Hello,

We sell bath toys through supermarkets and toy shops, and we want a small robotic swimming shark for children of five and up. A child drops it into the bath or a pool and it swims off, beating its tail, with no button to find. It should cruise, turn both ways, dive, and come back up by itself. Out of the water it stops. The teeth, eyes and gills must read well from the side, because that is how it hangs in the shop.

We expect to sell 500,000 a year. The factory cost should stay near 1.80 US dollars with its first cells. It must fit our blister, whose cavity is 100 x 50 x 45 mm, and weigh no more than 20 g ready to swim.

It must be sealed to IP68, which for us means 1.5 m of bath or pool water at 5 to 40 °C, with soap or chlorine in it. The electrical file for this range is already written for 3 V and 0.12 W, so please keep to those ratings. One set of ordinary shop-bought cells should give half an hour of swimming. A parent changes them with a small cross-head screwdriver, and the screw must not get lost.

It has to pass ISO 8124-1. Anything a child can grip must hold a 70 N pull, and nothing dangerous to swallow may come out.

Our factory group does injection and blow moulding, die casting, pressing, turning, wire work, rubber moulding, painting and hand assembly. Electronics, windings, magnets and standard hardware come from local suppliers.

Regards,
Product manager, bath toys

---

## What the water and the child ask for

- **Floating.** A shark 90 mm long, which fits the blister, displaces about 16.8 g of water. To rise by itself the shark must weigh slightly less, so buoyancy sets the mass more tightly than the 20 g limit does.
- **Depth.** 1.5 m of water gives 1,000 x 9.81 x 1.5 = 15 kPa. The forces are small, but every joint must stay tight.
- **Pull.** 70 N on the tail has to reach the hull without passing through the seal or the coil.
- **Power.** 0.12 W at 3 V is 40 mA.

## Choosing the drive, the cells and the seams

| Choice | Taken | Alternative | Why it loses |
|---|---|---|---|
| Drive | Coil on the tail lever, between two fixed magnets | Micro motor, gears and crank | 10,000 rpm needs 33:1 for 5 beats a second. Gears and crank cost money, and a crank cannot beat to one side to steer |
| | | Coil in the hull, magnet in the tail | The magnet sits in the soft part that a child pulls |
| Shaft passage | Shaft rocks in a soft ring | Upright turning shaft with a rubbing lip | A drag of 0.5 N at 0.75 mm radius takes 0.38 mN m, nearly all the coil gives |
| Cells | Two LR44, 3.9 g | Two AAA, about 23 g | Heavier than the water displaced |
| Hull seam | Left and right halves | Top and bottom halves | Mouth, eyes and gills lie on the flanks and would be undercut |
| Seal seat | One-piece collar | Seat in both halves | The seam would cross the seal |

The cost aim decides the drive: one coil, two magnets and a lever replace a motor and its gears.

## A tail that is its own lever

The shaft rocks about 57 mm behind the snout. The coil sits 10 mm ahead of that point and the blade's tip 32.5 mm behind it. The swing is 15° each way. Each magnet, 5 mm across, is tilted 20°, so that the coil's 6.4 mm bore swings over it.

Fresh cells under load give 2.3 V / 74 Ω = 31 mA. At an estimated 13 mN m per ampere that is 0.40 mN m. At the 1.9 V cut-off it is 0.33 mN m. The seal's spring takes an estimated 0.17 mN m at full swing, which leaves 0.16 mN m, or 8 mN on the blade about 20 mm aft. That is little, so the blade is thin and the seal soft.

A bar on the carrier's front runs in a slot of both shells. The slot's ends stop the swing, and its sides, 0.2 to 0.3 mm away, limit pitch and twist. No pivot pin is needed.

## Keeping water out where the shaft moves

The silicone ring has a U section. Its sleeve is stretched from 1.25 to 1.5 mm on the shaft. A rigid ring backs its rim, so the bead is squeezed from 0.70 to 0.55 mm, or 21%, in the collar's 6.2 mm bore. Nothing slides; the web flexes.

## Carrying 70 N past the seal

- Shaft at its flats: 70 / 1.49 mm² = 47 MPa.
- Shaft head on the carrier: 70 / 2.03 mm² = 34 MPa.
- Tail's glue: 70 / 45 mm² = 1.6 MPa.
- After 0.45 mm of travel the carrier's gusset meets the hull's end wall on two pads: 70 / (2 x 0.9 x 1.5) = 26 MPa on the ABS. On the way the carrier's nose pushes the soft seal back by 0.35 mm.
- The upper pad stands behind the notch for the coil's leads: 35 N x 0.35 mm / (1.5 x 0.8² / 6) = 77 MPa. This is the most stressed plastic in the path.
- Across the stalk, 70 N acts 5.1 mm behind the collar: 70 x 5.1 / 0.33 mm³ = 1,080 MPa, which bends the shaft. It needs to be 2 mm thick, which gives 70 x 5.1 / 0.785 mm³ = 455 MPa, with the seal and its support ring widened so that the seal stays as soft, and slugs about 0.2 g lighter to keep the shark afloat. The model still has the 1.5 mm shaft.

## Cells under the throat

The cells stand on edge in a separate bay, low in the hull, which helps keep the shark upright. The bay's flange laps 1.05 mm under a ledge of the shells, so gasket and water press that joint shut. The hatch hooks in at the rear and has one M1.6 screw at the front. The screw forms a thread in the hatch on its way through. By that thread alone, anyone who keeps turning after it leaves the nut could wind it out again, and without it a child can reach the cells. So a spring clip sits on the screw's neck inside the hatch. The 2.2 mm clip lies in a 2.4 mm relief, so its 1.2 mm bore can open to 1.4 mm at most, too little for the 1.6 mm thread. The gasket is squeezed from 1.6 to 1.2 mm.

## Trim, sensing and wiring

Steel slugs in nose and keel weigh about 1.2 and 0.3 g. They leave about 0.2 g of buoyancy and an estimated 13° nose-down trim, meant to let a fast beat drive the shark under. Strokes between the middle and one side turn it.

Two pins in the right flank, 13.5 mm apart in side view, sense water. They replace a switch, since there is to be no button to find. The drive also sleeps after four minutes in water.

Six soldered conductors meet at the board: two from the cells, two from the pins and two from the coil. The coil's tinsel leads cross the gusset 4.3 mm from the pivot, where they move only 4.3 x sin 15° = 1.1 mm each way, then run in a slack bow to a clamped sleeve.

## Making half a million

| Pieces | Material | Process, and what it asks |
|---|---|---|
| Shells, collar | ABS | Injection moulded, painted; shells' walls about 1.3 mm, with draft |
| Hatch, battery bay | ABS | Injection moulded; hatch cored to the shells' wall |
| Dorsal and side fins | TPU | Injection moulded, painted; soft tips |
| Tail | Translucent TPU | Injection moulded; a side pin forms the shaft's hole |
| Coil carrier | PA6-GF30 | Moulded round the shaft |
| Support ring | Acetal | Injection moulded; two pins meet at the bore's crown |
| Sealing ring, gasket | Silicone | Pressed in shut moulds |
| Tail shaft, electrodes | Stainless steel 304 | Cold headed from wire, so little metal is cut; electrodes nickel plated for solder |
| Ballast | Steel C10C | Cut from wire, chamfered, zinc plated |
| Cell contacts | Spring steel 301 | Stamped from 0.15 mm strip, nickel plated |
| Screw clip | Spring steel 301 | Stamped from 0.3 mm strip |
| Control board | FR4 | Etched and populated |

Bought: coil, magnets, LR44 cells, M1.6 insert nut, captive screw and silicone lead sleeve.

## Closing the hull once

1. The right shell takes its magnet and nose slug.
2. Nut and contacts go into the bay. Contacts, electrodes and coil are soldered to the board on the bench, before they are sealed in.
3. The electrodes are sealed into the right shell, and bay, board, dorsal fin, drive and lead sleeve are laid in it.
4. The left shell, with its magnet and keel slug, closes over them and is bonded. Cement is run round the bay from the hatch's recess.
5. The collar, with the seal and support ring inside, slides over the shaft.
6. Side fins and tail are glued on. The screw is wound through the hatch, and its clip is snapped on from the side. Gasket, cells and hatch come last, and the screw is driven home.

Only hatch, gasket and cells can be serviced. The bonded hull has to keep the magnets in, but a failed seal means a new toy.

## Check against the brief

- **Blister 100 x 50 x 45 mm:** met, about 90 x 40 x 39.4 mm over fins and tail.
- **20 g:** met, 16.6 g estimated.
- **Comes up by itself:** to be tested. The margin is 0.2 g in 16.8 g, about 1%, so scatter in moulding and paint matters, and the user cannot trim it. That scatter must be added up before release, and a slug shortened if it exceeds the margin.
- **Swims, turns and dives:** swimming and turning to be tested; diving not met on paper. If the hull gives no downward lift, diving needs 2 mN / sin 13° = 9 mN of thrust, and the drive has little to spare: the blade gets 8 mN at the cut-off, mostly sideways. Before release, larger pectoral fins, set nose down as they are now, must press the shark under at a fast beat, at some cost in drag. Their size is to be worked out from the measured speed; the blister leaves 5 mm a side. The model still has the smaller fins.
- **Starts wet, stops dry:** to be tested, above all with a soapy film between the pins.
- **Face reads from the side:** to be judged on painted samples. The eyes are 4.4 mm long and the gills up to 0.5 mm deep, but the teeth only about 1.2 mm high, all in one silver. If they look faint, they need a second colour.
- **3 V, 0.12 W:** met, 3² / 74 = 0.12 W at a full 3 V, and 2.3² / 74 = 0.07 W on loaded cells.
- **Half an hour:** to be tested. 130 mAh / 40 mA is 3.2 h on paper; a third of that capacity would still give an hour, in runs of at most four minutes.
- **IP68 at 1.5 m, 5 to 40 °C, soap and chlorine:** to be tested on finished toys.
- **Cell change:** met. One cross-recess screw opens the hatch, and the clip keeps it there: its 1.6 mm thread can't pass a bore that opens to 1.2 + (2.4 - 2.2) = 1.4 mm at most.
- **ISO 8124-1 and 70 N:** not met on paper for a sideways pull on the tail, until its shaft is changed as above; the rest to be tested, also that cells and magnets stay in when the toy is dropped. The pelvic fins are a weak spot too: 70 N on about 13 mm² of tenon sides is 5 MPa, so their tenons must grow unless the glue is shown to hold that. The dorsal fin's neck, the gusset's notched pad and the tail's glue come next.
- **500,000 a year:** not shown yet. No piece is machined from solid, but mould cavities and hours of hand assembly are still to be worked out.
- **1.80 dollars:** not costed, so open until parts, cells and labour are priced. The gearless drive, the missing switch, and the headed and moulded pieces serve it.

design.py (build123d, millimetres) builds the pieces and their assembly, and ends with product, the parts list, where each made piece names the folder of its shop programs. Its other words: bodies: what moves as one, the first standing still; joins: how the copies of a body hold; joints: a tree, each at 0 in the pose drawn; flexible: thin and springy; stops: copies that meet at the end of a range; cables: drawn only; order: each copy with the way it comes from, and how far; show: about six seconds of the product at work; stands: false if it is held, hung or bolted down; flexes: a piece that bends as the hinge; in_place: wound, tied or threaded where it sits; yearly: how many are made in a year; spec: the ratings, loads, sizes and flows of such a product; turn: leaves its place by turning; drives: what moves each axis; balances: it walks, flies, swims or balances. Part 1 of 2:

FILE: design.py
"""Robotic swimming shark: a sealed hull whose tail is rocked by a coil between two magnets.

X runs aft from the snout and Z up from the tail shaft; the left side is -Y.
"""
import math
from bisect import bisect
from functools import cache
from itertools import accumulate

from build123d import *


AXIS_HEIGHT = 18.8  # tail shaft above the lower tip of the tail
DRAFT, RIB_DRAFT = 1, 0.6
RIB = 0.9
GLUE_GAP = 0.1
LEAD_IN = 0.3
THROUGH = 12  # from the middle plane to beyond the flank

# ---- Sculpted forms ----
# A row is one section: x, z of its two ends on the middle plane, its half thickness,
# the place of its widest line (0 to 1), and how full it is toward each end (2 is an ellipse).
HULL = [
    (0.2, 10.2),
    (1.8, 10.6, 0, 8.4, 1.35, 0.45, 2, 2),
    (3.7, 10.4, 0.5, 6.1, 2.4, 0.32, 2.1, 1.8),
    (6.7, 10.2, 1.6, 2.9, 3.8, 0.3, 2.2, 1.8),
    (10.2, 10.1, 3.2, -0.8, 5.4, 0.35, 2.2, 2),
    (14, 10.2, 5.7, -4.7, 7.1, 0.43, 2.2, 2.3),
    (18, 10.2, 10.8, -8.9, 8.7, 0.49, 2.2, 2.6),
    (22, 10.1, 18, -12.2, 9.9, 0.5, 2.2, 2.6),
    (26, 10.1, 25, -13.6, 10.6, 0.5, 2.1, 2.6),
    (31, 9.9, 31, -14, 10.8, 0.48, 2, 2.5),
    (37, 9.4, 37, -13.3, 10.4, 0.47, 2, 2.3),
    (42, 8.5, 42, -12.1, 9.6, 0.47, 2, 2.2),
    (48, 7.3, 48, -10.2, 8.2, 0.47, 2, 2.1),
    (52.5, 6.3, 52.5, -8.2, 6.8, 0.48, 2, 2),
    (55.8, 5.2, 55.8, -6.2, 5.6, 0.5, 2, 2),
]
COLLAR = [
    HULL[-1],
    (57.4, 4.8, 57.4, -5.4, 5.1, 0.5, 2, 2),
    (58.7, 4.6, 58.7, -4.9, 4.7, 0.5, 2, 2),
    (59.5, 4.1, 59.5, -4.2, 4, 0.5, 2, 2),
    (60.2, 3, 60.2, -3, 3, 0.5, 2, 2),
]
ROOM = [  # the hollow, within a wall of 1.3
    (2.6, 8.6),
    (4.3, 9, 2.2, 7.1, 1.1, 0.4, 2, 2),
    (7, 8.9, 3, 4, 2.3, 0.33, 2.1, 1.9),
    (10.4, 8.8, 5.1, 0.3, 3.9, 0.35, 2.2, 2),
    (14, 8.9, 7.2, -3.9, 5.5, 0.43, 2.2, 2.2),
    (18, 8.9, 11.6, -7.8, 7.1, 0.49, 2.2, 2.5),
    (22, 8.8, 18.4, -10.9, 8.5, 0.5, 2.2, 2.5),
    (26, 8.8, 25, -12.2, 9.1, 0.5, 2.1, 2.5),
    (31, 8.6, 31, -12.7, 9.3, 0.48, 2, 2.4),
    (37, 8.1, 37, -12, 9.1, 0.47, 2, 2.3),
    (42, 7.2, 42, -10.8, 8.3, 0.47, 2, 2.2),
    (48, 6.1, 48, -8.9, 7, 0.47, 2, 2.1),
    (52.5, 5, 52.5, -6.9, 5.6, 0.48, 2, 2),
    (54.8, 4.2, 54.8, -5.5, 4.7, 0.5, 2, 2),
]
DORSAL = [
    (28.6, 8.9, 42.3, 7.4, 2.3, 0.33, 2, 2),
    (29.7, 10.4, 41.7, 9.1, 1.9, 0.31, 2, 2),
    (30.9, 12, 41.6, 10.7, 1.7, 0.3, 2, 2),
    (32, 13.6, 41.8, 12.3, 1.55, 0.29, 2, 2),
    (32.8, 14.6, 42.2, 13.4, 1.45, 0.28, 2, 2),
    (33.9, 15.9, 42.3, 14.7, 1.3, 0.27, 2, 2.1),
    (36.1, 17.9, 42.7, 16.5, 1.1, 0.27, 2, 2.2),
    (38.2, 19.3, 43.2, 18, 0.95, 0.3, 2, 2.3),
    (40.3, 20.2, 43.5, 18.9, 0.8, 0.35, 2.1, 2.3),
    (42.3, 20.6, 43.7, 19.5, 0.65, 0.45, 2.2, 2.2),
    (43.7, 20.6, 44, 19.8, 0.5, 0.5, 2, 2),
    (44.4, 20.25),
]
PECTORAL = [  # along the root, and out from it
    (-5.3, 0, 5, 0, 2.3, 0.4, 2, 1.9),
    (-5.2, 2.2, 4.9, 2.2, 2.05, 0.38, 2, 1.9),
    (-5, 4.4, 3.9, 4.5, 1.7, 0.37, 2, 1.9),
    (-4.4, 7.2, 3.3, 7.2, 1.35, 0.38, 2, 2),
    (-3, 10, 3.5, 9.3, 1.05, 0.4, 2, 2.1),
    (-0.4, 11.9, 4.2, 10.9, 0.85, 0.42, 2.1, 2.2),
    (2.8, 12.9, 5.2, 11.8, 0.75, 0.5, 2.2, 2.2),
    (5.7, 13.35, 6.1, 12.3, 0.68, 0.5, 2.2, 2.2),
    (6.85, 13),
]
PELVIC = [
    (-2.5, 0, 2.3, 0, 1.05, 0.45, 2.2, 2.2),
    (-2.6, 1.3, 2, 1.1, 0.95, 0.45, 2.2, 2.2),
    (-2, 2.8, 1.7, 2.2, 0.8, 0.45, 2.2, 2.2),
    (-0.3, 3.8, 1.7, 3.1, 0.65, 0.5, 2.2, 2.2),
    (1.4, 4.25, 1.9, 3.55, 0.5, 0.5, 2.2, 2.2),
    (2.3, 4.2),
]
FIN_UNDERSIDE = 0.5  # thickness of a side fin's underside, against its top
BLADE = [
    (80.4, -18.8),
    (79, -18.2, 81.1, -17.7, 0.42, 0.5, 2.6, 2.6),
    (77.5, -17, 81.3, -16.3, 0.42, 0.45, 3, 3.5),
    (76.7, -16.2, 80.6, -15.4, 0.43, 0.4, 3, 4),
    (75.2, -14.7, 80.4, -13.8, 0.45, 0.4, 3, 4),
    (73.6, -12.9, 79.6, -11.8, 0.48, 0.35, 3, 4),
    (72.2, -11, 79.4, -10.2, 0.5, 0.35, 3, 4),
    (70.8, -9, 79.5, -8.6, 0.53, 0.3, 3, 4),
    (69.3, -6.5, 79.2, -6.3, 0.56, 0.3, 3, 4),
    (67.9, -3.7, 79.3, -3.9, 0.6, 0.3, 3, 4),
    (67.2, -1, 80.2, -1.9, 0.6, 0.3, 3, 4),
    (67.9, 1.3, 81.7, -0.3, 0.6, 0.3, 3, 4),
    (69.3, 2.6, 82.6, 0.9, 0.58, 0.3, 3, 4),
    (70.9, 3.7, 83.7, 1.8, 0.56, 0.3, 3, 4),
    (72.6, 4.8, 84.2, 2.8, 0.54, 0.3, 3, 4),
    (75.2, 6.3, 85.3, 3.9, 0.5, 0.3, 3, 4),
    (78.9, 7.7, 86.5, 5.1, 0.47, 0.35, 3, 4),
    (83.2, 8.3, 88, 6.2, 0.44, 0.4, 3, 3.5),
    (87.2, 8.4, 89.1, 6.9, 0.42, 0.45, 3, 3),
    (89.2, 8.3, 89.7, 7.3, 0.38, 0.5, 2.4, 2.4),
    (90, 7.95),
]
STALK = [
    (61.6, 4.7, 61.6, -4.7, 4.3, 0.5, 2, 2),
    (63.4, 4.1, 63.4, -4.1, 3.7, 0.5, 2, 2),
    (65.3, 3.5, 65.3, -3.4, 3, 0.5, 2, 2),
    (67.5, 2.8, 67.5, -2.9, 2.3, 0.5, 2, 2),
    (70.3, 2.2, 70.3, -2.7, 1.7, 0.47, 1.8, 1.6),
    (73.3, 1.6, 73.3, -3, 1.15, 0.48, 1.4, 1.3),
    (76, 0.6, 76, -3.2, 0.72, 0.5, 1.3, 1.3),
    (78, -0.5, 78, -3, 0.3, 0.5, 1.3, 1.3),
]
STALK_ROUND = 0.9
FINLETS = [
    [(62.7, 3.3, 65.5, 2.6, 0.6, 0.5, 2.5, 2.5), (62.8, 4.5, 65.15, 4.1, 0.55, 0.5, 2.5, 2.5), (63.7, 5.3, 65.2, 4.9, 0.45, 0.5, 2.4, 2.4),
     (64.5, 5.65, 65.25, 5.25, 0.4, 0.5, 2.2, 2.2), (65.05, 5.75)],
    [(62.7, -3.3, 65.5, -2.6, 0.6, 0.5, 2.5, 2.5), (62.9, -4.6, 65.6, -3.9, 0.55, 0.5, 2.5, 2.5), (64.2, -5.5, 66.1, -4.7, 0.48, 0.5, 2.4, 2.4),
     (65.6, -5.7, 66.3, -5.05, 0.4, 0.5, 2.2, 2.2), (66.3, -5.55)],
]

# Relief is drawn in side view as strokes: x, z, height (a groove is negative), and its reach to the left and right.
BROW = [(2.5, 9.7, 0, 1, 1), (6.5, 8.6, 0.25, 1.1, 1.1), (11.5, 7.2, 0.55, 1.1, 0.9), (15, 7.5, 1, 1.3, 0.85),
        (18.5, 7.3, 0.75, 1.4, 1), (23.5, 6.6, 0.35, 1.7, 1.4), (30, 5.2, 0, 2, 2)]
EYE_SOCKET = [(10.5, 5.2, 0, 0.8, 0.8), (13, 5.3, -0.5, 1, 1), (15, 5.4, -0.8, 1.1, 1.1), (16.5, 5.7, -0.4, 1, 1), (20, 5.4, 0, 1.2, 1.6)]
EYELID = [(11.6, 4.3, 0, 0.4, 0.6), (13.6, 3.8, 0.15, 0.4, 0.6), (15.8, 3.8, 0.2, 0.4, 0.6), (17.3, 5, 0, 0.4, 0.6)]
NOSTRIL = [(2.4, 6, 0, 0.3, 0.3), (3.3, 6.9, -0.45, 0.45, 0.3), (4.4, 7.4, -0.25, 0.45, 0.3), (5.3, 7.4, 0, 0.3, 0.3)]
LIP = [(1, 1.3, -0.9, 0.9, 3.2), (4.5, 1.4, -0.9, 0.9, 3.2), (8.7, 0.4, -0.8, 0.9, 3.2), (12.6, -1.9, -0.8, 0.9, 3.2),
       (14.5, -3.8, -0.8, 0.9, 3.2), (16, -6, -0.55, 1, 3), (17.5, -7.5, 0, 1.2, 2.5)]
GAPE = [(2, 0, -0.2, 0.9, 0.7), (5, 0, -0.45, 0.9, 0.7), (8.6, -0.6, -0.5, 0.75, 0.65), (11.2, -1.3, -0.35, 0.5, 0.5), (12.8, -2, 0, 0.4, 0.4)]
JAW = [(2.5, -2.1, 0.15, 0.7, 1), (6, -2.2, 0.25, 0.7, 1), (10, -2.6, 0.3, 0.6, 0.9), (13, -2.9, 0, 0.6, 0.8)]
CHIN = [(5, -3.2, 0, 0.7, 0.9), (8.5, -3.9, -0.1, 0.7, 0.9), (11.5, -4.2, -0.15, 0.7, 0.9), (14, -3.7, 0, 0.7, 0.9)]
CHEEK = [(16.5, -7, 0, 1, 1.5), (20, -7.4, -0.2, 1, 1.5), (23.5, -6.9, -0.25, 1.2, 1.2), (25.4, -4.2, -0.25, 1.1, 0.6), (25.7, -1, 0, 1, 0.5)]
THROAT = [(15.5, -9.9, 0, 0.4, 0.5), (18.6, -11.1, -0.1, 0.35, 0.5), (21.8, -10.7, -0.15, 0.35, 0.5), (24.1, -9.7, -0.2, 0.35, 0.5), (24.8, -8.2, 0, 0.35, 0.5)]
GILLS = [
    [(27.2, 4.4, 0, 1.2, 0.5), (26, 2.3, -0.45, 1.1, 0.35), (26.2, 0.7, -0.5, 0.7, 0.25), (27, -1, -0.5, 0.5, 0.22), (27.3, -3.3, -0.5, 0.5, 0.22),
     (26.9, -5.6, -0.5, 0.5, 0.22), (26.2, -7.6, -0.4, 0.45, 0.25), (25.6, -9.3, -0.3, 0.45, 0.3), (24.4, -10.8, 0, 0.45, 0.3)],
    [(28.8, 2.2, 0, 1, 0.4), (27.8, 0, -0.45, 0.8, 0.25), (28.2, -1.8, -0.5, 0.5, 0.22), (28.4, -3.7, -0.5, 0.5, 0.22),
     (28, -5.8, -0.5, 0.5, 0.22), (27.2, -7.8, -0.4, 0.45, 0.25), (26.6, -9.5, -0.25, 0.45, 0.3), (25.6, -11, 0, 0.45, 0.3)],
    [(30.4, 0.7, 0, 0.9, 0.4), (29.4, -1.6, -0.45, 0.7, 0.25), (29.7, -3.6, -0.5, 0.55, 0.22), (29.3, -5.7, -0.5, 0.55, 0.22),
     (28.3, -8.1, -0.35, 0.5, 0.25), (27.5, -9.7, 0, 0.45, 0.3)],
    [(30.9, -1.2, 0, 0.8, 0.3), (31.1, -3.4, -0.2, 0.8, 0.25), (30.4, -6.6, -0.2, 0.7, 0.25), (28.9, -9.2, 0, 0.6, 0.3)],
]
GILL_ZONE = (24.6, 31.8)
BEHIND_FACE = [  # the wall follows the mouth and the eye
    [(3, 0.3, -0.6, 1.8, 2.4), (8, 0, -1.15, 1.8, 2.6), (13, -2, -0.8, 1.8, 2.6), (18, -7, 0, 1.8, 2.4)],
    [(10, 5.2, 0, 1.5, 1.5), (14.6, 5.3, -0.4, 1.5, 1.5), (19, 5.4, 0, 1.5, 1.5)],
]
DORSAL_WRINKLES = [
    [(32.8, 10.4, 0, 0.6, 2), (34.3, 13, -0.3, 0.6, 2), (36.4, 16, -0.3, 0.5, 1.8), (39, 18.3, -0.2, 0.4, 1), (41.8, 19.6, 0, 0.3, 0.5)],
    [(37.6, 17.2, 0, 0.5, 0.4), (37.7, 15.6, -0.2, 0.5, 0.35), (38, 13.4, 0, 0.5, 0.4)],
    [(39.3, 17.3, 0, 0.4, 0.3), (39.4, 15.6, -0.2, 0.45, 0.3), (39.9, 13.6, 0, 0.4, 0.3)],
    [(39, 17, 0, 0.4, 0.25), (40.3, 16.3, 0.2, 0.45, 0.25), (41.8, 16, 0, 0.4, 0.25)],
    [(40.9, 19.2, 0, 0.4, 0.3), (41.7, 18.3, -0.12, 0.4, 0.3), (42.4, 17.4, 0, 0.4, 0.3)],
    [(36.6, 12.4, 0, 0.5, 0.4), (39, 12.4, 0.18, 0.5, 0.4), (41, 12, 0, 0.5, 0.4)],
    [(39.6, 14.4, 0, 0.35, 0.3), (40.7, 13.9, -0.15, 0.35, 0.3), (41.6, 13.8, 0, 0.35, 0.3)],
]

# ---- Face ----
UPPER_LIP = [(1.5, 1.4), (4.7, 1.6), (8.5, 0.5), (10.6, -0.6), (12.5, -1.9)]
LOWER_LIP = [(1.5, -1.1), (4.6, -1.1), (7.8, -1.5), (12.5, -1.9)]
UPPER_GUM = [(1.5, 0.5), (4.8, 0.6), (8.8, -0.3), (11.2, -1.3)]
LOWER_GUM = [(1.5, -0.6), (5.4, -0.6), (8.5, -1), (11.2, -1.3)]
GUM_SINK = 0.25
TOOTH_GAPS = [(4.8, -0.6), (5.5, -1.7), (6.5, -2.8), (7.7, -3.7), (9, -4.6), (10.3, -5.4), (11.8, -6.2)]  # in plan
TOOTH_BULGE = 0.35
EYE_FRONT, EYE_BACK = (11.6, -6.4, 5.25), (16, -6.6, 5.35)
EYE_RADIUS, EYE_FULLEST = 1.1, 0.58
COLLAR_GROOVE, COLLAR_GROOVE_DEPTH = 0.2, 0.15  # the seam ahead of the collar

# ---- Fins ----
DORSAL_SEAT = Pos(35, 0, 11.4) * Rot(0, 8.5, 0)
DORSAL_TAB, TAB_SLOPE = (3.6, 4.8, 1.6, 1.2), 15  # dovetail: neck, foot, depth, thickness, and its lead-in to both sides
# A side fin's seat: place, then yaw
PECTORAL_SEAT = Pos(37.3, -8.85, -7.8) * Rot(0, 0, 11) * Rot(90 + 29, 0, 0) * Rot(0, 0, 13)
PELVIC_SEAT = Pos(50.9, -4.9, -6.5) * Rot(0, 0, 25) * Rot(90 + 24, 0, 0) * Rot(0, 0, 5)
# Tenons, which run across the hull: length, height and middle at the root, the same at the tip, and depth
PECTORAL_TENON = ((5.6, 2.2, (-0.4, 0.5)), (5.3, 2, (-0.2, -1)), 2.6)
PELVIC_TENON = ((3.2, 1.2, (0, 0.2)), (2, 0.7, (1.3, -0.85)), 1.7)
TENON_GAP, PECTORAL_WALL, PELVIC_WALL = 0.05, 0.9, 0.8  # the wall that keeps each socket blind

# ---- Hatch and battery bay, in the bay's own frame: Z = 0 is the hatch's sealing face ----
BAY_TILT = 4.5
BAY_AT = Pos(24.1, 0, -7.85) * Rot(0, BAY_TILT, 0)
HATCH_PLAN = [(-14.9, 0), (-14.5, 2.9), (-12.7, 5.8), (-9, 11.5), (1.2, 11.5), (4.4, 8.3), (8.3, 7.1), (9.8, 5), (10, 0)]
HATCH_CORNER, HATCH_GAP, HATCH_DEPTH = 2, 0.15, 8
HOOK_WIDTH, HOOK_REACH, HOOK_HEIGHT, HOOK_T, HOOK_WALL = 4.5, 1.1, 3.7, 1.4, 1  # the hatch swings on the hook's foot
HOOK_GAP = 0.5  # behind the hook, for the vestige of the hatch's gate
CELL_D, CELL_H, CELL_CAP_D, CELL_CAP_H = 11.6, 5.4, 9, 0.4  # IEC LR44 at its largest; it may be 0.4 shorter
CELL_Z, CELL_PLAY = 2.2, 0.2
POCKET_X, POCKET_LENGTH, POCKET_WIDTH, POCKET_CORNER = 0.7, 14.2, 11.9, 2.4  # for two IEC LR44 cells
CELL_STOP_Y, CELL_STOP_T, CELL_STOP_RAMP = 3.1, 1.2, 1.6  # ribs beside the leaves guide the cells in and take a knock
CRADLE_MARGIN, HATCH_RIM = 0.6, 1.2  # the hatch is cored within its sealing land and beside its screw
BAY_WALL, BAY_LAP = 1, 1.15  # the flange laps under the shells' ledge
BAY_LIP, BAY_LIP_GAP, BAY_OUTER_LIP, BAY_OUTER_LIP_GAP = 0.95, 0.15, 0.45, 0.55  # the groove's walls, and how far they end above the hatch
GROOVE_WIDTH, GROOVE_DEPTH = 1, 1.2  # filled to 84%
GASKET_WIDTH, GASKET_HEIGHT = 0.65, 1.6  # silicone of 40 Shore A, squeezed 25%
GASKET_GRIPS, GRIP_D, GRIP_HEIGHT = (0.2, 0.8), 1.2, 1.35  # two upright ribs on each side grip both walls of the groove when the hatch is off
SCREW_X, WELL_D = -10.7, 3.1
SCREW_D, SCREW_PITCH, SCREW_LENGTH, SCREW_THREAD = 1.6, 0.35, 4, 1.8  # the neck stands 0.5 out of the hatch, where the clip goes on
SCREW_HEAD_D, SCREW_HEAD_H, SCREW_NECK_D = 2.8, 0.85, 1.15  # JCIS 10-70 No. 0 pan head, type 3
SCREW_SEAT, SCREW_WEB, SCREW_RELIEF_D = 1.7, 0.9, 2.4
SCREW_HOLE_D = 1.35  # the screw forms a thread on its way through, and then hangs in the hatch by the clip on its neck
CLIP_OD, CLIP_BORE, CLIP_MOUTH, CLIP_T = 2.2, 1.2, 1.1, 0.3  # in its relief the bore can open to 1.4 at most, so the thread can't pass
NUT_D, NUT_H, NUT_BOSS_D, NUT_HOLE_DEPTH = 2.6, 3, 4.6, 3.6  # M1.6 insert nut
CONTACT_T, CONTACT_BEND_R, CONTACT_PRELOAD = 0.15, 0.9, 0.6
CONTACT_X, CONTACT_WIDTH, LEAF_WIDTH, TAG_WIDTH, TAG_HOLE_D = 6.3, 4.4, 3.6, 2.8, 1.5
CONTACT_TOP, CONTACT_SHOULDER, CONTACT_KNEE, CONTACT_CREST, TAG_HOLE_Z = 12.7, 9.2, 8.3, 2.1, 11.4
LEAD_IN_ANGLE, LEAD_IN_LENGTH = 38, 2.4  # the free tips stand 12 apart
CONTACT_RECESS, TAG_SLOT, TAG_PAD = 0.8, 0.3, (2.7, 6.4)  # the slot is potted after the lead is soldered on

# ---- Tail drive ----
SWING = 15
SHAFT_D, SHAFT_LENGTH, SHAFT_START, SHAFT_CHAMFER = 1.5, 17, 52.4, 0.15  # its knurl, within the carrier only, is drawn plain
SHAFT_HEAD_D, SHAFT_HEAD_H = 2.2, 0.5
SHAFT_FLATS, FLAT_LENGTH, FLAT_RAMP = 1.1, 6, 0.6  # two flats set the tail upright; the seal slides on over their ramps
SEAL_FRONT, SEAL_SEAT_D, SEAL_LENGTH, SEAL_WALL, SEAL_BORE = 57.1, 6.2, 2.2, 0.5, 1.25  # silicone of 30 Shore A
SEAL_RIM_LENGTH, SEAL_BEAD, SEAL_BEAD_WIDTH = 1.8, 0.2, 0.9  # the bead is squeezed 21%, in a gland that is filled to 80%
PIVOT_X = SEAL_FRONT + 0.35  # the shaft rocks in the seal's web
SUPPORT_OD, SUPPORT_BORE, SUPPORT_MOUTH = 5.1, 3.3, 3.9
INNER_FLARE, OUTER_FLARE = (3.9, 5.6), (4.4, 5.1)  # the openings either side of the seal
INNER_MOUTH_HEIGHT = 3  # the inner one ends in an oval, which backs the seal's web against the water
SPIGOT_D, SPIGOT_FLAT, SPIGOT_GAP = 8, 3.6, 0.05  # the shells' end, in the collar; the flat sets the collar upright
COIL_ARM, COIL_Z = 10, -0.8
COIL_OD, COIL_ID, COIL_T = 8.6, 6.4, 3
CARRIER_OD, CARRIER_T, CARRIER_LIP_D, CARRIER_BEVEL = 10.6, 3.6, 8, (0.55, 1.2)  # the bevels clear the pelvic sockets
ARM_D, NOSE_D, NOSE_GAP, NOSE_TAPER = 3.4, 2.4, 0.1, 1.4
LEAD_NOTCH, LEAD_NOTCH_ANGLE, LEAD_ANCHOR, LEAD_D = 1, 50, 4.3, 0.2  # the tinsel leads are glued into the ring's notch and the gusset's
MAGNET_D, MAGNET_H, MAGNET_ANGLE, MAGNET_FACE = 5, 3.5, 20, 0.9  # N35, with like poles facing
MAGNET_BOSS_D, MAGNET_POCKET_D, MAGNET_POCKET_DEPTH = 7.1, 5.15, 1  # the rim clears the carrier by 0.3 at full swing
GUSSET_HEIGHT, GUSSET_T, GUSSET_GAP = 7.4, 1.5, 0.45
# A bar on the carrier's front runs in a slot of both shells, which stops swing, twist, pitch and push before the winding meets a magnet.
BAR_ROOT, BAR_R, BAR_ANGLE, BAR_T, BAR_PLAY = 14.9, 16.9, 13, 1, 0.3
GUIDE_R = 15.8  # the slot's two ribs end on this arc about the pivot
TAIL_NECK_D, TAIL_HOLE_D, TAIL_MOUTH_D, GLUE_WELL = 2.8, 1.6, 1.8, 0.6
TAIL_NOSE = SEAL_FRONT + SEAL_LENGTH - 0.05  # it pushes the seal's sleeve home on the shaft, which sets the bar's end play

# ---- Inside the hull ----
BOARD_X, BOARD_Z, BOARD_LENGTH, BOARD_WIDTH, BOARD_T = 31, 4.7, 20, 10, 0.8
BOARD_NOTCH, BOARD_SLOT, BOARD_RIB_FOOT, BOARD_RIB_HEIGHT = 1, 0.8, 3.4, 6
PADS = {"plus": (-7.8, -0.4), "minus": (-7.8, 1.8), "lower probe": (6.6, -3.6), "upper probe": (6.6, 3.6), "coil a": (8.5, -1.2), "coil b": (8.5, 1.2)}
PAD_HOLE_D = 0.7
ELECTRODES = [((42.2, -8.4), 4.9), ((33.6, 2), 7.3)]  # place and seat; both in the right shell, so that no lead crosses to the left one
ELECTRODE_D, ELECTRODE_LENGTH, ELECTRODE_HEAD_D, ELECTRODE_HEAD_H = 1.5, 3.2, 2.4, 0.6
ELECTRODE_BOSS_D, ELECTRODE_HOLE_D = 3.5, 1.65  # sealed in with epoxy after its lead is soldered on
# The ballast leaves about 0.2 g of buoyancy and trims the shark 13 degrees nose down. The keel slug lies to the left, against the electrodes' weight.
NOSE_BALLAST = ((13, 0.8), 4.2, 11, 5.5, 1.5)  # place, diameter, length, left end from the middle plane, and depth of its socket
KEEL_BALLAST = ((38.6, -6.7), 3.5, 4, 4.5, 2.5)
BALLAST_CHAMFER, BALLAST_WALL = 0.3, 1.1
POSTS, POST_D, PIN_D, PIN_LENGTH = [(8, 6), (36.6, -1.4)], 2.8, 1, 1.8  # the pins enter before the lip
LAP_WIDTH, LAP_HEIGHT, LAP_INSET = 0.45, 0.5, 0.08  # the right shell's lip inside the left shell's rim
SLEEVE_AT, SLEEVE_D, SLEEVE_BORE, SLEEVE_LENGTH = (44, 5.5), 1, 0.5, 3
CLAMP_FOOT, CLAMP_HEIGHT, CLAMP_VEE = 4.2, 4.6, 0.6  # two V notches shut the sleeve's bore on the leads

SHELL_END, COLLAR_END, ROOM_END = HULL[-1][0], COLLAR[-1][0], ROOM[-1][0]
SEAL_BACK, SUPPORT_LENGTH = SEAL_FRONT + SEAL_LENGTH, SEAL_LENGTH - SEAL_WALL
HATCH_END = HATCH_PLAN[-1][0]
FLANGE = BAY_LIP + GROOVE_WIDTH + BAY_OUTER_LIP
FLANGE_TOP = GROOVE_DEPTH + BAY_WALL
LEDGE_TOP = FLANGE_TOP + RIB
BOARD_SEAT = BOARD_WIDTH / 2 - BOARD_NOTCH
TAG_PAD_TOP = CONTACT_SHOULDER + BAY_WALL
CONTACT_SIDE = [(TAG_WIDTH / 2, CONTACT_TOP + 1), (TAG_WIDTH / 2, CONTACT_SHOULDER), (CONTACT_WIDTH / 2, CONTACT_SHOULDER),
                (CONTACT_WIDTH / 2, CONTACT_KNEE + 0.2), (LEAF_WIDTH / 2, CONTACT_KNEE + 0.2), (LEAF_WIDTH / 2, -1)]
PIVOT = Pos(PIVOT_X, 0, 0)
COIL_PLANE = Plane((-COIL_ARM, 0, COIL_Z), x_dir=(1, 0, 0), z_dir=(0, 1, 0))
CARRIER_NOSE = SEAL_FRONT - NOSE_GAP - PIVOT_X
MAGNET_AT = PIVOT * Rot(0, 0, MAGNET_ANGLE) * Pos(-COIL_ARM, MAGNET_FACE, COIL_Z) * Rot(90, 0, 0)
ON_BASE = (Align.CENTER, Align.CENTER, Align.MIN)


# ---- Lofting ----
def faired(rows, step):
    """Rows at close steps on a fair curve through the given ones; step(row) is the spacing there."""
    spans = [math.dist(a[:5], b[:5]) for a, b in zip(rows, rows[1:])]
    rates = [[(v - u) / h for u, v in zip(a, b)] for a, b, h in zip(rows, rows[1:], spans)]
    inner = [[(p * k + q * h) / (h + k) for p, q in zip(a, b)] for a, b, h, k in zip(rates, rates[1:], spans, spans[1:])]
    slopes = [[2 * p - q for p, q in zip(rates[0], inner[0])], *inner, [2 * p - q for p, q in zip(rates[-1], inner[-1])]]
    marks = [0, *accumulate(spans)]

    def row_at(s):
        k = min(bisect(marks, s), len(spans)) - 1
        t, h = (s - marks[k]) / spans[k], spans[k]
        return [(1 + 2 * t) * (1 - t) ** 2 * a + t * (1 - t) ** 2 * h * p + t * t * (3 - 2 * t) * b + t * t * (t - 1) * h * q
                for a, b, p, q in zip(rows[k], rows[k + 1], slopes[k], slopes[k + 1])]

    stations = [0]
    while stations[-1] < marks[-1]:
        stations.append(stations[-1] + step(row_at(stations[-1])))
    return [row_at(s * marks[-1] / stations[-1]) for s in stations]


def half_section(row, count, crowd):
    """Points round the left half of a row, leaning in from the middle plane by the draft; crowd gathers them at its ends."""
    xa, za, xb, zb, half, widest, full_a, full_b = row
    chord, fine = math.hypot(xb - xa, zb - za), []
    for k in range(201):
        turn = math.pi * k / 200
        full, reach = (full_a, -widest) if k < 100 else (full_b, 1 - widest)
        out = math.sin(turn) ** (2 / full) if 0 < k < 200 else 0
        lean = math.tan(math.radians(1.5 * DRAFT)) * half / chord / abs(reach)
        along = widest + reach * (1 - lean * out) * abs(math.cos(turn)) ** (2 / full)
        fine.append(Vector(xa + (xb - xa) * along, -half * out, za + (zb - za) * along))
    run, points = [0, *accumulate((b - a).length for a, b in zip(fine, fine[1:]))], []
    for k in range(count):
        s = run[-1] * (k / count - crowd * math.sin(math.tau * k / count) / math.tau)
        i = bisect(run, s) - 1
        points.append(fine[i] + (fine[i + 1] - fine[i]) * ((s - run[i]) / (run[i + 1] - run[i])))
    return points + fine[-1:]


def rise(stroke, x, z):
    """How far a stroke raises the surface at x, z."""
    nearest = None
    for a, b in zip(stroke, stroke[1:]):
        dx, dz = b[0] - a[0], b[1] - a[1]
        t = min(max(((x - a[0]) * dx + (z - a[1]) * dz) / (dx * dx + dz * dz), 0), 1)
        far = math.hypot(x - a[0] - t * dx, z - a[1] - t * dz)
        if not nearest or far < nearest[0]:
            nearest = far, a, b, t, ((z - a[1]) * dx - (x - a[0]) * dz) / math.hypot(dx, dz)
    far, a, b, t, aside = nearest
    height, left, right = (u + (v - u) * t for u, v in zip(a[2:], b[2:]))
    return height * math.exp(-(aside / (left if aside > 0 else right)) ** 2 - (far * far - aside * aside) / (left * right))


def embossed(sections, relief, fade=0):
    """The sections with the strokes raised along the surface's normal; with fade they die out toward a thin edge."""
    strokes, out = [faired(s, lambda row: 0.5) for s in relief], []
    bounds = [[f(p[k] + 2.5 * way * max(p[3:]) for p in s) for k in (0, 1) for f, way in ((min, -1), (max, 1))] for s in strokes]
    for before, points, after in zip(sections, sections[1:], sections[2:]):
        out.append([])
        for j, p in enumerate(points):
            x, z = p.X, p.Z
            height = sum(rise(s, x, z) for s, (x0, x1, z0, z1) in zip(strokes, bounds) if x0 < x < x1 and z0 < z < z1)
            across = points[j + 1] - points[j - 1] if 0 < j < len(points) - 1 else Vector(0, 1 if j else -1, 0)
            normal = across.cross(after[j] - before[j]).normalized()
            out[-1].append(p + normal * (height * abs(normal.Y) ** fade))
    return [sections[0], *out, sections[-1]]


def round_tip(tip, row):
    """Rows that close a row to a round tip, from the tip inward."""
    middle = [(row[k] + row[k + 2]) / 2 for k in (0, 1)] * 2
    return [(*[t + (m - t) * f * f + (v - m) * f for t, m, v in zip(tip * 2, middle, row)], row[4] * f, *row[5:]) for f in (0.1, 0.35, 0.65)]


def sculpt(rows, step, count, relief=(), other_side=0, crowd=0.4, fade=0):
    """A solid lofted through the rows. other_side is the thickness on +Y against that on -Y; 0 leaves a flat parting face."""
    if len(rows[0]) == 2:
        rows = round_tip(*rows[:2]) + rows[1:]
    if len(rows[-1]) == 2:
        rows = rows[:-1] + round_tip(rows[-1], rows[-2])[::-1]
    rows = faired(rows, lambda row: min(step(row) if callable(step) else step, 0.05 + math.dist(row[:2], row[2:4]) / 6))
    sections = [half_section(row, count, crowd) for row in rows]
    if relief:
        sections = embossed(sections, relief, fade)
    knots = [0] * 3 + list(range(count - 1)) + [count - 2] * 3
    curves = [Edge.make_bspline(points, knots, 3) for points in sections]
    left, ends = Shell.make_loft([Wire(c) for c in curves]).face(), [curves[0], curves[-1]]
    if other_side:
        squash = Matrix([[1, 0, 0, 0], [0, -other_side, 0, 0], [0, 0, 1, 0]])
        right, shut = left.transform_geometry(squash), [e.transform_geometry(squash) for e in ends]
    else:
        shut = [Edge.make_line(e @ 0, e @ 1) for e in ends]
        right = Face(Wire([e for e in left.edges() if abs((e @ 0.5).Y) < 1e-4] + shut))
    return Solid(Shell([left, right, *[Face(Wire(pair)) for pair in zip(ends, shut)]])).fix()


def hull_step(row):
    if GILL_ZONE[0] < row[0] < GILL_ZONE[1]:
        return 0.24
    return 1.8 if GILL_ZONE[1] + 2 < row[0] < SHELL_END - 2 else 0.6


@cache
def skin():
    """Left half of the body, with its brow, eyelid, nostril, lips, cheek, throat fold and gills."""
    return sculpt(HULL, hull_step, 80, [BROW, EYE_SOCKET, EYELID, NOSTRIL, LIP, GAPE, JAW, CHIN, CHEEK, THROAT, *GILLS])


@cache
def room():
    return sculpt(ROOM, 1.8, 24, BEHIND_FACE)


@cache
def dorsal_form(other_side):
    return sculpt(DORSAL, 0.3, 44, DORSAL_WRINKLES, other_side, crowd=0.7, fade=4)


# ---- Features that several pieces share ----
def side_plane(y):
    """A side-view sketch plane at that distance to the left."""
    return Plane.XZ.offset(y)


def post(at, d, top, foot, taper=DRAFT):
    """A round post along Y on the left side, d across at its top and growing toward its foot."""
    with BuildPart() as part:
        with BuildSketch(side_plane(top)):
            with Locations(at):
                Circle(d / 2)
        extrude(amount=foot - top, taper=-taper)
    return part.part


def funnel(at, d, top, lead_in=LEAD_IN):
    """The lead-in of a hole along Y that opens at that distance from the middle plane."""
    return post(at, d + 4 * lead_in, top - lead_in, top + 2 * lead_in, -45)


def rib(place, length, height, top):
    """A drafted rib that stands on the left wall and ends at that distance to the left of a place."""
    with BuildPart() as part:
        with BuildSketch(Plane(place * Rot(90, 0, 0)).offset(top)):
            Rectangle(length, height)
        extrude(amount=THROUGH - top, taper=-RIB_DRAFT)
    return part.part


def turned(profile):
    """A solid turned about X from points (x, diameter)."""
    with BuildPart() as part:
        with BuildSketch():
            Polygon(*[(x, d / 2) for x, d in profile], align=None)
        revolve(axis=Axis.X)
    return part.part


def between(upper, lower):
    """A prism along Y between two side-view curves that meet at the back."""
    with BuildPart() as part:
        with BuildSketch(side_plane(-GUM_SINK / 2)):
            with BuildLine():
                Spline(*upper)
                Spline(*lower)
                Line(upper[0], lower[0])
            make_face()
        extrude(amount=THROUGH)
    return part.part


def pocket_plan(margin, with_boss=None):
    """The cell pocket's outline grown by a margin, with the nut's boss grown by another."""
    front = POCKET_X - POCKET_LENGTH / 2 - margin
    with BuildSketch() as plan:
        with Locations((POCKET_X, 0)):
            RectangleRounded(POCKET_LENGTH + 2 * margin, POCKET_WIDTH + 2 * margin, POCKET_CORNER + margin)
        if with_boss is not None:
            with Locations(((SCREW_X + front) / 2, 0)):
                SlotCenterToCenter(front - SCREW_X, NUT_BOSS_D + 2 * with_boss)
    return plan.sketch


def hatch_plan(margin):
    with BuildSketch() as plan:
        Polygon(*HATCH_PLAN[::-1], *[(x, -y) for x, y in HATCH_PLAN[1:-1]], align=None)
        fillet(plan.vertices().filter_by(lambda v: abs(v.Y) > 1), HATCH_CORNER)
        if margin:
            offset(amount=margin, kind=Kind.INTERSECTION)
    return plan.sketch


def dorsal_tab(margin):
    neck, foot, depth, thickness = DORSAL_TAB
    with BuildPart() as tab:
        with BuildSketch(Plane.XZ):
            Polygon((neck / 2 + margin, 0.5), (-neck / 2 - margin, 0.5), (-neck / 2 - margin, 0), (-foot / 2 - margin, -depth - margin),
                    (foot / 2 + margin, -depth - margin), (neck / 2 + margin, 0), align=None)
        extrude(amount=thickness / 2 + margin, taper=TAB_SLOPE)
        mirror(about=Plane.XZ)
    return tab.part


def tenon(sizes, margin=0):
    """A side fin's tenon, grown by a margin."""
    (length, height, root), (tip_length, tip_height, tip), depth = sizes
    end = Vector(tip) + (Vector(tip) - Vector(root)) * (margin / depth)
    with BuildPart() as wedge:
        for size, middle, z in (((length, height), root, 0), ((tip_length, tip_height), end, -depth - margin)):
            with BuildSketch(Plane.XY.offset(z)):
                with Locations(middle):
                    RectangleRounded(size[0] + 2 * margin, size[1] + 2 * margin, 0.3 + margin)
        loft()
    return wedge.part


def spigot(margin):
    """The shells' end within the collar, grown by a margin."""
    with BuildPart() as end:
        with BuildSketch(Plane.YZ.offset(SHELL_END)):
            Circle(SPIGOT_D / 2 + margin)
            with Locations((0, SPIGOT_FLAT + margin)):
                Rectangle(SPIGOT_D, SPIGOT_D, align=(Align.CENTER, Align.MIN), mode=Mode.SUBTRACT)
        extrude(amount=SEAL_FRONT - SHELL_END + margin)
        chamfer(end.faces().sort_by(Axis.X)[-1].edges(), LEAD_IN)
    return end.part


def fin_form(rows):
    """A side fin on its root, with its fuller side toward +Y."""
    return sculpt([(*row[:4], row[4] * FIN_UNDERSIDE, *row[5:]) for row in rows[:-1]] + rows[-1:], 0.4, 20, other_side=1 / FIN_UNDERSIDE, crowd=0.7)


def fin_socket(seat, rows, sizes):
    """A flat seat for a side fin's root, open along Y, and the blind socket for its tenon."""
    root = fin_form(rows).faces().sort_by(Axis.Z)[0]
    return [Solid.extrude(seat * root.scale(1.03, about=root.center()), (0, -3, 0)), seat * tenon(sizes, TENON_GAP)]


def rim_bands(inner, outer):
    """Two strips along the shells' rim, between these distances from the room: over the back from the chin, and along the belly."""
    sections = embossed([half_section(row, 4, 0) for row in faired(ROOM[1:], lambda row: 1)], BEHIND_FACE)
    chin = [s[-1] for s in sections if s[-1].Z > -3.5 and s[-1].X < BOARD_X]
    back = [*chin[::-1], Vector(ROOM[0][0], 0, ROOM[0][1]), *[s[0] for s in sections]]
    belly = [s[-1] for s in sections[::-1] if s[-1].X > (BAY_AT * Pos(HATCH_END + HOOK_REACH + HOOK_WALL, 0, 0)).position.X]
    with BuildSketch() as bands:
        for path in (back, belly):
            normals = [(b - a).normalized().cross(Vector(0, 1, 0)) for a, b in zip(path[:1] + path, path[1:] + path[-1:])]
            sides = [[((q := p + n * away).X, q.Z) for p, n in zip(path, normals)] for away in (outer, inner)]
            with BuildLine():
                Spline(*sides[0])
                Spline(*sides[1])
                Line(sides[0][0], sides[1][0])
                Line(sides[0][-1], sides[1][-1])
            make_face()
    return bands.sketch


# ---- Shells ----
def mouth():
    """What is taken out of the face for the gums and the row of teeth."""
    with BuildPart() as teeth:
        with BuildSketch(Plane.XY.offset(LOWER_LIP[-1][1])):
            with BuildLine():
                gaps = [(TOOTH_GAPS[0][0], -TOOTH_GAPS[0][1]), *TOOTH_GAPS]
                for a, b in zip(gaps, gaps[1:]):
                    SagittaArc(a, b, -TOOTH_BULGE)
                Polyline(gaps[-1], (gaps[-1][0], gaps[0][1]), gaps[0])
            make_face()
        extrude(amount=2 * -LOWER_LIP[-1][1])
    with BuildPart() as gums:
        add(between(UPPER_LIP, LOWER_LIP))
        add(Pos(GUM_SINK, GUM_SINK, 0) * skin(), mode=Mode.SUBTRACT)
    return [gums.part, between(UPPER_GUM, LOWER_GUM) - teeth.part]


def eye():
    line = Vector(EYE_BACK) - Vector(EYE_FRONT)
    with BuildPart() as ball:
        with BuildSketch():
            with BuildLine():
                Spline((0, 0), (EYE_FULLEST * line.length, EYE_RADIUS), (line.length, 0), tangents=((1, 1), (0, -1)))
                Line((0, 0), (line.length, 0))
            make_face()
        revolve(axis=Axis.X)
    return Plane(EYE_FRONT, x_dir=line, z_dir=line.cross(Vector(0, 1, 0))) * ball.part


@cache
def shell_outside():
    """The left shell as a solid: all that the mould's cavity forms."""
    x, top, _, bottom, half = COLLAR[0][:5]
    with BuildPart() as stub:
        add(dorsal_form(0))
        split(bisect_by=Plane(DORSAL_SEAT), keep=Keep.BOTTOM)
    with BuildPart() as groove:
        with BuildSketch(Plane.YZ.offset(x)):
            with Locations((0, (top + bottom) / 2)):
                Circle(2 * half)
                Ellipse(half - COLLAR_GROOVE_DEPTH, (top - bottom) / 2 - COLLAR_GROOVE_DEPTH, mode=Mode.SUBTRACT)
        extrude(amount=-COLLAR_GROOVE)
    with BuildPart() as outside:
        add(skin())
        add([stub.part, eye(), spigot(0).split(Plane.XZ, Keep.TOP)])
        add([*mouth(), groove.part, *fin_socket(PECTORAL_SEAT, PECTORAL, PECTORAL_TENON), *fin_socket(PELVIC_SEAT, PELVIC, PELVIC_TENON)], mode=Mode.SUBTRACT)
    return outside.part


def hatch_recess():
    """The recess for the hatch and its hook, and the rebated window for the bay, in the bay's frame."""
    with BuildPart() as recess:
        roof = Plane.XY.offset(HATCH_GAP + 0.1).rotated((RIB_DRAFT, 0, 0))
        with BuildSketch(roof):
            add(hatch_plan(HATCH_GAP))
        extrude(amount=-HATCH_DEPTH)
        with BuildSketch(roof):
            with Locations((HATCH_END, 0)):
                Rectangle(2 * (HOOK_REACH + HOOK_GAP), HOOK_WIDTH + 2 * HATCH_GAP)
        extrude(amount=-(HOOK_HEIGHT + HATCH_GAP + 0.1))
        extrude(pocket_plan(FLANGE + GLUE_GAP), amount=FLANGE_TOP)
        extrude(pocket_plan(0, BAY_LAP + GLUE_GAP), amount=GROOVE_DEPTH + GLUE_GAP)
        extrude(pocket_plan(FLANGE - BAY_LAP + GLUE_GAP, GLUE_GAP), amount=LEDGE_TOP + RIB)
    return recess.part


def hatch_wall():
    """The shell's wall over the hatch and round its hook, with the ledge over the bay's flange, in the bay's frame."""
    back, reach = HATCH_END + HOOK_REACH + HOOK_GAP + HOOK_WALL, POCKET_LENGTH / 2 + FLANGE + GLUE_GAP + RIB
    chin = GROOVE_DEPTH + GLUE_GAP + RIB
    with BuildPart() as wall:
        with BuildSketch(side_plane(0)):
            Polygon((-2 * back, chin), (-2 * back, -HATCH_DEPTH), (back, -HATCH_DEPTH), (back, GROOVE_DEPTH), (POCKET_X + reach, GROOVE_DEPTH),
                    (POCKET_X + reach, LEDGE_TOP), (POCKET_X - reach, LEDGE_TOP), (POCKET_X - reach, chin), align=None)
        extrude(amount=THROUGH, taper=-RIB_DRAFT)
    return wall.part


def ribs():
    """Ribs that carry the board and clamp the lead sleeve."""
    board_x = BOARD_LENGTH / 2 - BOARD_NOTCH + RIB / 2 + GLUE_GAP
    return [
        *[rib(Pos(BOARD_X + way * board_x, 0, BOARD_RIB_FOOT + BOARD_RIB_HEIGHT / 2), RIB, BOARD_RIB_HEIGHT, BOARD_SEAT - BOARD_SLOT) for way in (-1, 1)],
        rib(Pos(SLEEVE_AT[0], 0, CLAMP_FOOT + CLAMP_HEIGHT / 2), RIB, CLAMP_HEIGHT, -1)]


def board_slot():
    """The board's slot in both ribs, with its lead-in."""
    mouth, half = BOARD_SEAT - BOARD_SLOT, BOARD_T / 2 + GLUE_GAP
    side = [(-BOARD_SEAT - GLUE_GAP, half), (-mouth - LEAD_IN, half), (-mouth + LEAD_IN, half + 2 * LEAD_IN)]
    with BuildPart() as slot:
        with BuildSketch(Plane((BOARD_X, 0, BOARD_Z + BOARD_T / 2), x_dir=(0, 1, 0), z_dir=(1, 0, 0))):
            Polygon(*[(y, -z) for y, z in side], *side[::-1], align=None)
        extrude(amount=BOARD_LENGTH / 2 + RIB, both=True)
    return slot.part


def guide():
    """A channel across the hull for the carrier's bar. Its slot ends in the stop for the swing."""
    floor, height = PIVOT_X - BAR_R - BAR_PLAY, BAR_T + 2 * BAR_PLAY
    length = 2 * (BAR_R - BAR_ROOT + BAR_PLAY)
    with BuildPart() as slot:
        with BuildSketch(side_plane(-1)):
            with Locations((floor, COIL_Z)):
                Rectangle(2 * length, height, align=(Align.MIN, Align.CENTER))
        extrude(amount=THROUGH, taper=RIB_DRAFT)
        split(bisect_by=Plane(PIVOT * Rot(0, 0, SWING + BAR_ANGLE + 0.05) * Rot(90, 0, 0)), keep=Keep.BOTTOM)
    with BuildPart() as channel:
        add(rib(Pos(floor + (length - RIB) / 2, 0, COIL_Z), length + RIB, height + 2 * RIB, -1))
        add(slot.part, mode=Mode.SUBTRACT)
        with Locations(PIVOT):
            Cylinder(GUIDE_R, THROUGH, mode=Mode.SUBTRACT)
    return channel.part


def magnet_holder():
    """The boss for a magnet, and its pocket. Both run along the mould's pull, and end on the magnet's tilt."""
    rim = Plane(MAGNET_AT).offset(MAGNET_H - MAGNET_POCKET_DEPTH)
    middle = rim.offset(MAGNET_POCKET_DEPTH / 2).origin
    with BuildPart() as boss:
        add(post((middle.X, middle.Z), MAGNET_BOSS_D, 0, THROUGH))
        split(bisect_by=rim, keep=Keep.TOP)
    with BuildPart() as pocket:
        add(post((middle.X, middle.Z), MAGNET_POCKET_D, MAGNET_POCKET_DEPTH - middle.Y + 0.3, 1, DRAFT / 2))
        split(bisect_by=rim.offset(MAGNET_POCKET_DEPTH), keep=Keep.BOTTOM)
        with Locations(rim.offset(-LEAD_IN)):
            Cone(MAGNET_POCKET_D / 2 + 2 * LEAD_IN, MAGNET_POCKET_D / 2 - LEAD_IN, 3 * LEAD_IN, align=ON_BASE)
    return boss.part, pocket.part


def ballast_holder(at, d, length, end, depth):
    """The boss for a slug, and the cuts for its socket."""
    bore = d + 2 * GLUE_GAP
    return post(at, d + 2 * BALLAST_WALL, end - depth, THROUGH), [post(at, bore, end + GLUE_GAP, 1, DRAFT / 2), funnel(at, bore, end - depth)]


def electrode_seat(at, seat):
    return [post(at, ELECTRODE_HEAD_D + 0.2, seat, seat - 2), post(at, ELECTRODE_HOLE_D, seat - 2, THROUGH, 0), funnel(at, ELECTRODE_HOLE_D, seat, LEAD_IN / 2)]


def arm_opening():
    """The flared opening ahead of the seal: wide for the swing, and close to the carrier's nose above and below."""
    with BuildPart() as opening:
        with BuildSketch(Plane.YZ.offset(ROOM_END - 0.1)):
            Circle(INNER_FLARE[1] / 2)
        with BuildSketch(Plane.YZ.offset(SEAL_FRONT)):
            Ellipse(INNER_FLARE[0] / 2, INNER_MOUTH_HEIGHT / 2)
        loft()
        extrude(opening.faces().sort_by(Axis.X)[-1], amount=SEAL_LENGTH)
    return opening.part


@cache
def shared_hollow():
    """The room less the ribs and bosses that both shells have, with their seats."""
    magnet_boss, magnet_pocket = magnet_holder()
    nose_boss, nose_socket = ballast_holder(*NOSE_BALLAST)
    with BuildPart() as hollow:
        add(room())
        # Walls, ribs and bosses
        add([BAY_AT * hatch_wall(), guide(), *ribs()], mode=Mode.SUBTRACT)
        add([magnet_boss, PECTORAL_SEAT * tenon(PECTORAL_TENON, PECTORAL_WALL + TENON_GAP), PELVIC_SEAT * tenon(PELVIC_TENON, PELVIC_WALL + TENON_GAP)], mode=Mode.SUBTRACT)
        add([nose_boss, *[post(at, POST_D, -1, THROUGH) for at in POSTS]], mode=Mode.SUBTRACT)
        # Seats for the magnet, ballast, board and lead sleeve
        add([magnet_pocket, *nose_socket, board_slot()])
        with BuildSketch(Plane.YZ.offset(SLEEVE_AT[0])):
            with Locations((0, SLEEVE_AT[1])):
                RegularPolygon(CLAMP_VEE, 4)
        extrude(amount=RIB, both=True)
        # Hatch recess, dorsal socket, and the flared opening ahead of the seal
        add([BAY_AT * hatch_recess(), DORSAL_SEAT * dorsal_tab(GLUE_GAP)])
        add(arm_opening())
    return hollow.part

@cache
def shell_hollow(right):
    """All that the mould's core forms in a shell, drawn on the left side."""
    with BuildPart() as hollow:
        add(shared_hollow())
        if right:  # bosses and holes for the electrodes
            add([post(at, ELECTRODE_BOSS_D, seat, THROUGH) for at, seat in ELECTRODES], mode=Mode.SUBTRACT)
            add([cut for at, seat in ELECTRODES for cut in electrode_seat(at, seat)])
        else:  # boss and socket for the keel slug
            keel_boss, keel_socket = ballast_holder(*KEEL_BALLAST)
            add(keel_boss, mode=Mode.SUBTRACT)
            add(keel_socket)
    return hollow.part


def locating_pin(at):
    with BuildPart() as peg:
        with BuildSketch(side_plane(0)):
            with Locations(at):
                Circle(PIN_D / 2)
        extrude(amount=PIN_LENGTH)
        chamfer(peg.edges().sort_by(Axis.Y)[0], 0.2)
    return peg.part


def rim_keys(margin):
    # The right shell's lip and pins, which stand into the left shell
    with BuildPart() as keys:
        with BuildSketch(side_plane(0)):
            add(rim_bands(LAP_INSET - 3 * margin, LAP_INSET + LAP_WIDTH + margin))
        extrude(amount=LAP_HEIGHT + margin)
        if margin:
            add([cut for at in POSTS for cut in (post(at, PIN_D + margin, PIN_LENGTH + 2 * margin, 0), funnel(at, PIN_D + margin, 0))])
        else:
            add([locating_pin(at) for at in POSTS])
    return keys.part


def make_left_shell():
    with BuildPart() as shell:
        add(shell_outside())
        add(shell_hollow(False), mode=Mode.SUBTRACT)
        add(rim_keys(GLUE_GAP), mode=Mode.SUBTRACT)
    return shell.part


def make_right_shell():
    with BuildPart() as shell:
        add(shell_outside())
        add(shell_hollow(True), mode=Mode.SUBTRACT)
        mirror(about=Plane.XZ, mode=Mode.REPLACE)
        add(rim_keys(0))
    return shell.part


def collar_bore():
    # The socket for the shells' spigot and the seal's seat, with its lead-in
    mouth = SEAL_FRONT + SPIGOT_GAP
    with BuildPart() as bore:
        add(spigot(SPIGOT_GAP))
        add(turned([(SEAL_FRONT, 0), (SEAL_FRONT, SEAL_SEAT_D + 2 * LEAD_IN), (mouth, SEAL_SEAT_D + 2 * LEAD_IN), (mouth + 1.5 * LEAD_IN, SEAL_SEAT_D),
                    (SEAL_BACK, SEAL_SEAT_D), (SEAL_BACK, 0)]))
    return bore.part


def make_collar():
    """A ring in one piece, so that no seam crosses the seal's seat."""
    with BuildPart() as collar:
        add(sculpt(COLLAR, 0.3, 40, other_side=1))
        add(collar_bore(), mode=Mode.SUBTRACT)
        add(turned([(SEAL_BACK, 0), (SEAL_BACK, OUTER_FLARE[0]), (COLLAR_END + 0.1, OUTER_FLARE[1]), (COLLAR_END + 0.1, 0)]), mode=Mode.SUBTRACT)
    return collar.part


# ---- Fins and tail ----
def make_dorsal_fin():
    with BuildPart() as fin:
        add(DORSAL_SEAT.inverse() * dorsal_form(1))
        split(bisect_by=Plane.XY.offset(GLUE_GAP), keep=Keep.TOP)
        add(dorsal_tab(0))
    return fin.part


def side_fin(rows, sizes, right):
    with BuildPart() as fin:
        add([fin_form(rows), tenon(sizes)])
        if right:
            mirror(about=Plane.XZ, mode=Mode.REPLACE)
    return fin.part


def make_left_pectoral_fin():
    return side_fin(PECTORAL, PECTORAL_TENON, False)


def make_right_pectoral_fin():
    return side_fin(PECTORAL, PECTORAL_TENON, True)


def make_left_pelvic_fin():
    return side_fin(PELVIC, PELVIC_TENON, False)


def make_right_pelvic_fin():
    return side_fin(PELVIC, PELVIC_TENON, True)


def beside_flats(across):
    """What the shaft's two flats and their ramps take from a round, with X = 0 at the shaft's front end."""
    start, out = SHAFT_LENGTH - FLAT_LENGTH, SHAFT_D - SHAFT_FLATS
    with BuildPart() as sides:
        with BuildSketch():
            Polygon((start - 2 * FLAT_RAMP, across / 2 + out), (start, across / 2), (SHAFT_LENGTH + 1, across / 2), (SHAFT_LENGTH + 1, across / 2 + out), align=None)
            mirror(about=Plane.XZ)
        extrude(amount=SHAFT_D, both=True)
    return sides.part


def tail_bore():
    # It stops on the flats' ramps, and spare glue stays in the well at its end
    end = SHAFT_START + SHAFT_LENGTH + GLUE_WELL
    with BuildPart() as bore:
        add(turned([(TAIL_NOSE, 0), (TAIL_NOSE, TAIL_MOUTH_D), (TAIL_NOSE + LEAD_IN, TAIL_HOLE_D), (end, TAIL_HOLE_D), (end, 0)]))
        add(Pos(SHAFT_START, 0, 0) * beside_flats(SHAFT_FLATS + 0.02), mode=Mode.SUBTRACT)
    return bore.part


@cache
def tail_form():
    nose, root = TAIL_NOSE, STALK[0][0] + GLUE_GAP
    with BuildPart() as form:
        add(sculpt(STALK, 0.6, 20, other_side=1))
        fillet(form.faces().sort_by(Axis.X)[0].edges(), STALK_ROUND)
        add(sculpt(BLADE, 0.6, 28, other_side=1, crowd=0.9))
        add([sculpt(rows, 0.15, 12, other_side=1, crowd=0.6) for rows in FINLETS])
        # Neck, whose nose stands against the seal's sleeve
        add(turned([(nose, 0), (nose, NOSE_D), (nose + NOSE_TAPER, TAIL_NECK_D), (root, TAIL_NECK_D), (root, 0)]))
    return form.part


def make_tail():
    with BuildPart() as tail:
        add(tail_form())
        add(tail_bore(), mode=Mode.SUBTRACT)
    return tail.part


# ---- Hatch and battery bay ----
@cache
def hatch_blank():
    """The throat between the hatch's seams, with the hook at its back."""
    with BuildPart() as half:
        extrude(hatch_plan(0), amount=-HATCH_DEPTH, taper=DRAFT / 2)
        add(BAY_AT.inverse() * skin(), mode=Mode.INTERSECT)
    with BuildPart() as blank:
        add(half.part)
        mirror(about=Plane.XZ)
        with BuildSketch():
            with Locations((HATCH_END, 0)):
                RectangleRounded(2 * HOOK_REACH, HOOK_WIDTH, 0.5)
        extrude(amount=-HOOK_HEIGHT, taper=RIB_DRAFT)
        with BuildSketch(Plane.XZ):  # lead-in
            with Locations((HATCH_END + HOOK_REACH, -HOOK_HEIGHT)):
                RegularPolygon(LEAD_IN, 4)
        extrude(amount=HOOK_WIDTH, both=True, mode=Mode.SUBTRACT)
    return blank.part


def hook_pockets():
    # They leave of the hook a foot and a web
    with BuildPart() as pockets:
        with BuildSketch():
            with Locations((HATCH_END - 0.1, RIB / 2)):
                Rectangle(2 * HOOK_REACH, HOOK_WIDTH / 2, align=(Align.MIN, Align.MIN))
            mirror(about=Plane.XZ)
        extrude(amount=HOOK_T - HOOK_HEIGHT, taper=DRAFT)
    return pockets.part


@cache
def hatch_hollow():
    # Cored to the shells' wall, with a rib under each cell
    with BuildSketch() as plan:
        add(hatch_plan(-HATCH_RIM))
        add(pocket_plan(BAY_LIP + GROOVE_WIDTH + 0.1, 0), mode=Mode.SUBTRACT)
        split(bisect_by=Plane.YZ.offset(POCKET_X - POCKET_LENGTH / 2 - RIB), keep=Keep.BOTTOM)
        with Locations((SCREW_X, 0)):
            Rectangle(THROUGH, NUT_BOSS_D + 0.2, mode=Mode.SUBTRACT)
        add(pocket_plan(CRADLE_MARGIN))
        with Locations(*[(POCKET_X + way * CELL_H / 2, 0) for way in (-1, 1)]):
            Rectangle(RIB, 2 * THROUGH, mode=Mode.SUBTRACT)
    with BuildPart() as trough:
        with BuildSketch(Plane.YZ.offset(POCKET_X)):
            with Locations((0, CELL_Z)):
                Circle(POCKET_WIDTH / 2)
        extrude(amount=CELL_H + 2 * CELL_PLAY, both=True)
        split(bisect_by=Plane.XY, keep=Keep.BOTTOM)
    with BuildPart() as hollow:
        extrude(plan.sketch, amount=-HATCH_DEPTH / 1.6, taper=DRAFT)
        add(BAY_AT.inverse() * room(), mode=Mode.INTERSECT)
        mirror(about=Plane.XZ)
        add(trough.part)
    return hollow.part


def screw_relief():
    # Room for the clip on the screw's neck; its wall keeps the clip from opening
    with BuildPart() as relief:
        with Locations((SCREW_X, 0, SCREW_WEB - SCREW_SEAT)):
            Cylinder(SCREW_RELIEF_D / 2, SCREW_SEAT - SCREW_WEB, align=ON_BASE)
    return relief.part


def make_hatch():
    with BuildPart() as hatch:
        add(hatch_blank())
        add([hatch_hollow(), hook_pockets()], mode=Mode.SUBTRACT)
        with BuildSketch(Plane.XY.offset(-SCREW_SEAT)):
            with Locations((SCREW_X, 0)):
                Circle(WELL_D / 2)
        extrude(amount=-HATCH_DEPTH, taper=-DRAFT, mode=Mode.SUBTRACT)
        add(screw_relief(), mode=Mode.SUBTRACT)
        with Locations((SCREW_X, 0)):
            Hole(SCREW_HOLE_D / 2)
    return hatch.part


def vault(margin, foot):
    """The arched room over the cells, grown by a margin, from that height up."""
    with BuildPart() as arch:
        with BuildSketch(Plane.XY.offset(foot)):
            add(pocket_plan(margin + 0.02))
        extrude(amount=THROUGH, taper=DRAFT * 0.7)
        with BuildSketch(Plane.YZ):
            with Locations((0, CELL_Z)):
                Circle(POCKET_WIDTH / 2 + margin)
                Rectangle(2 * THROUGH, THROUGH, align=(Align.CENTER, Align.MAX))
        extrude(amount=POCKET_LENGTH, both=True, mode=Mode.INTERSECT)
    return arch.part


def nut_hole():
    with BuildPart() as hole:
        with Locations((SCREW_X, 0)):
            Cylinder(NUT_D / 2, NUT_HOLE_DEPTH, align=ON_BASE)
            Cone(NUT_D / 2 + LEAD_IN, NUT_D / 2, LEAD_IN, align=ON_BASE)
    return hole.part


def both_ends(shape):
    """A shape drawn at the pocket's front end about the pocket's middle, placed at both ends."""
    return [Pos(POCKET_X, 0, 0) * Rot(0, 0, turn) * shape for turn in (0, 180)]
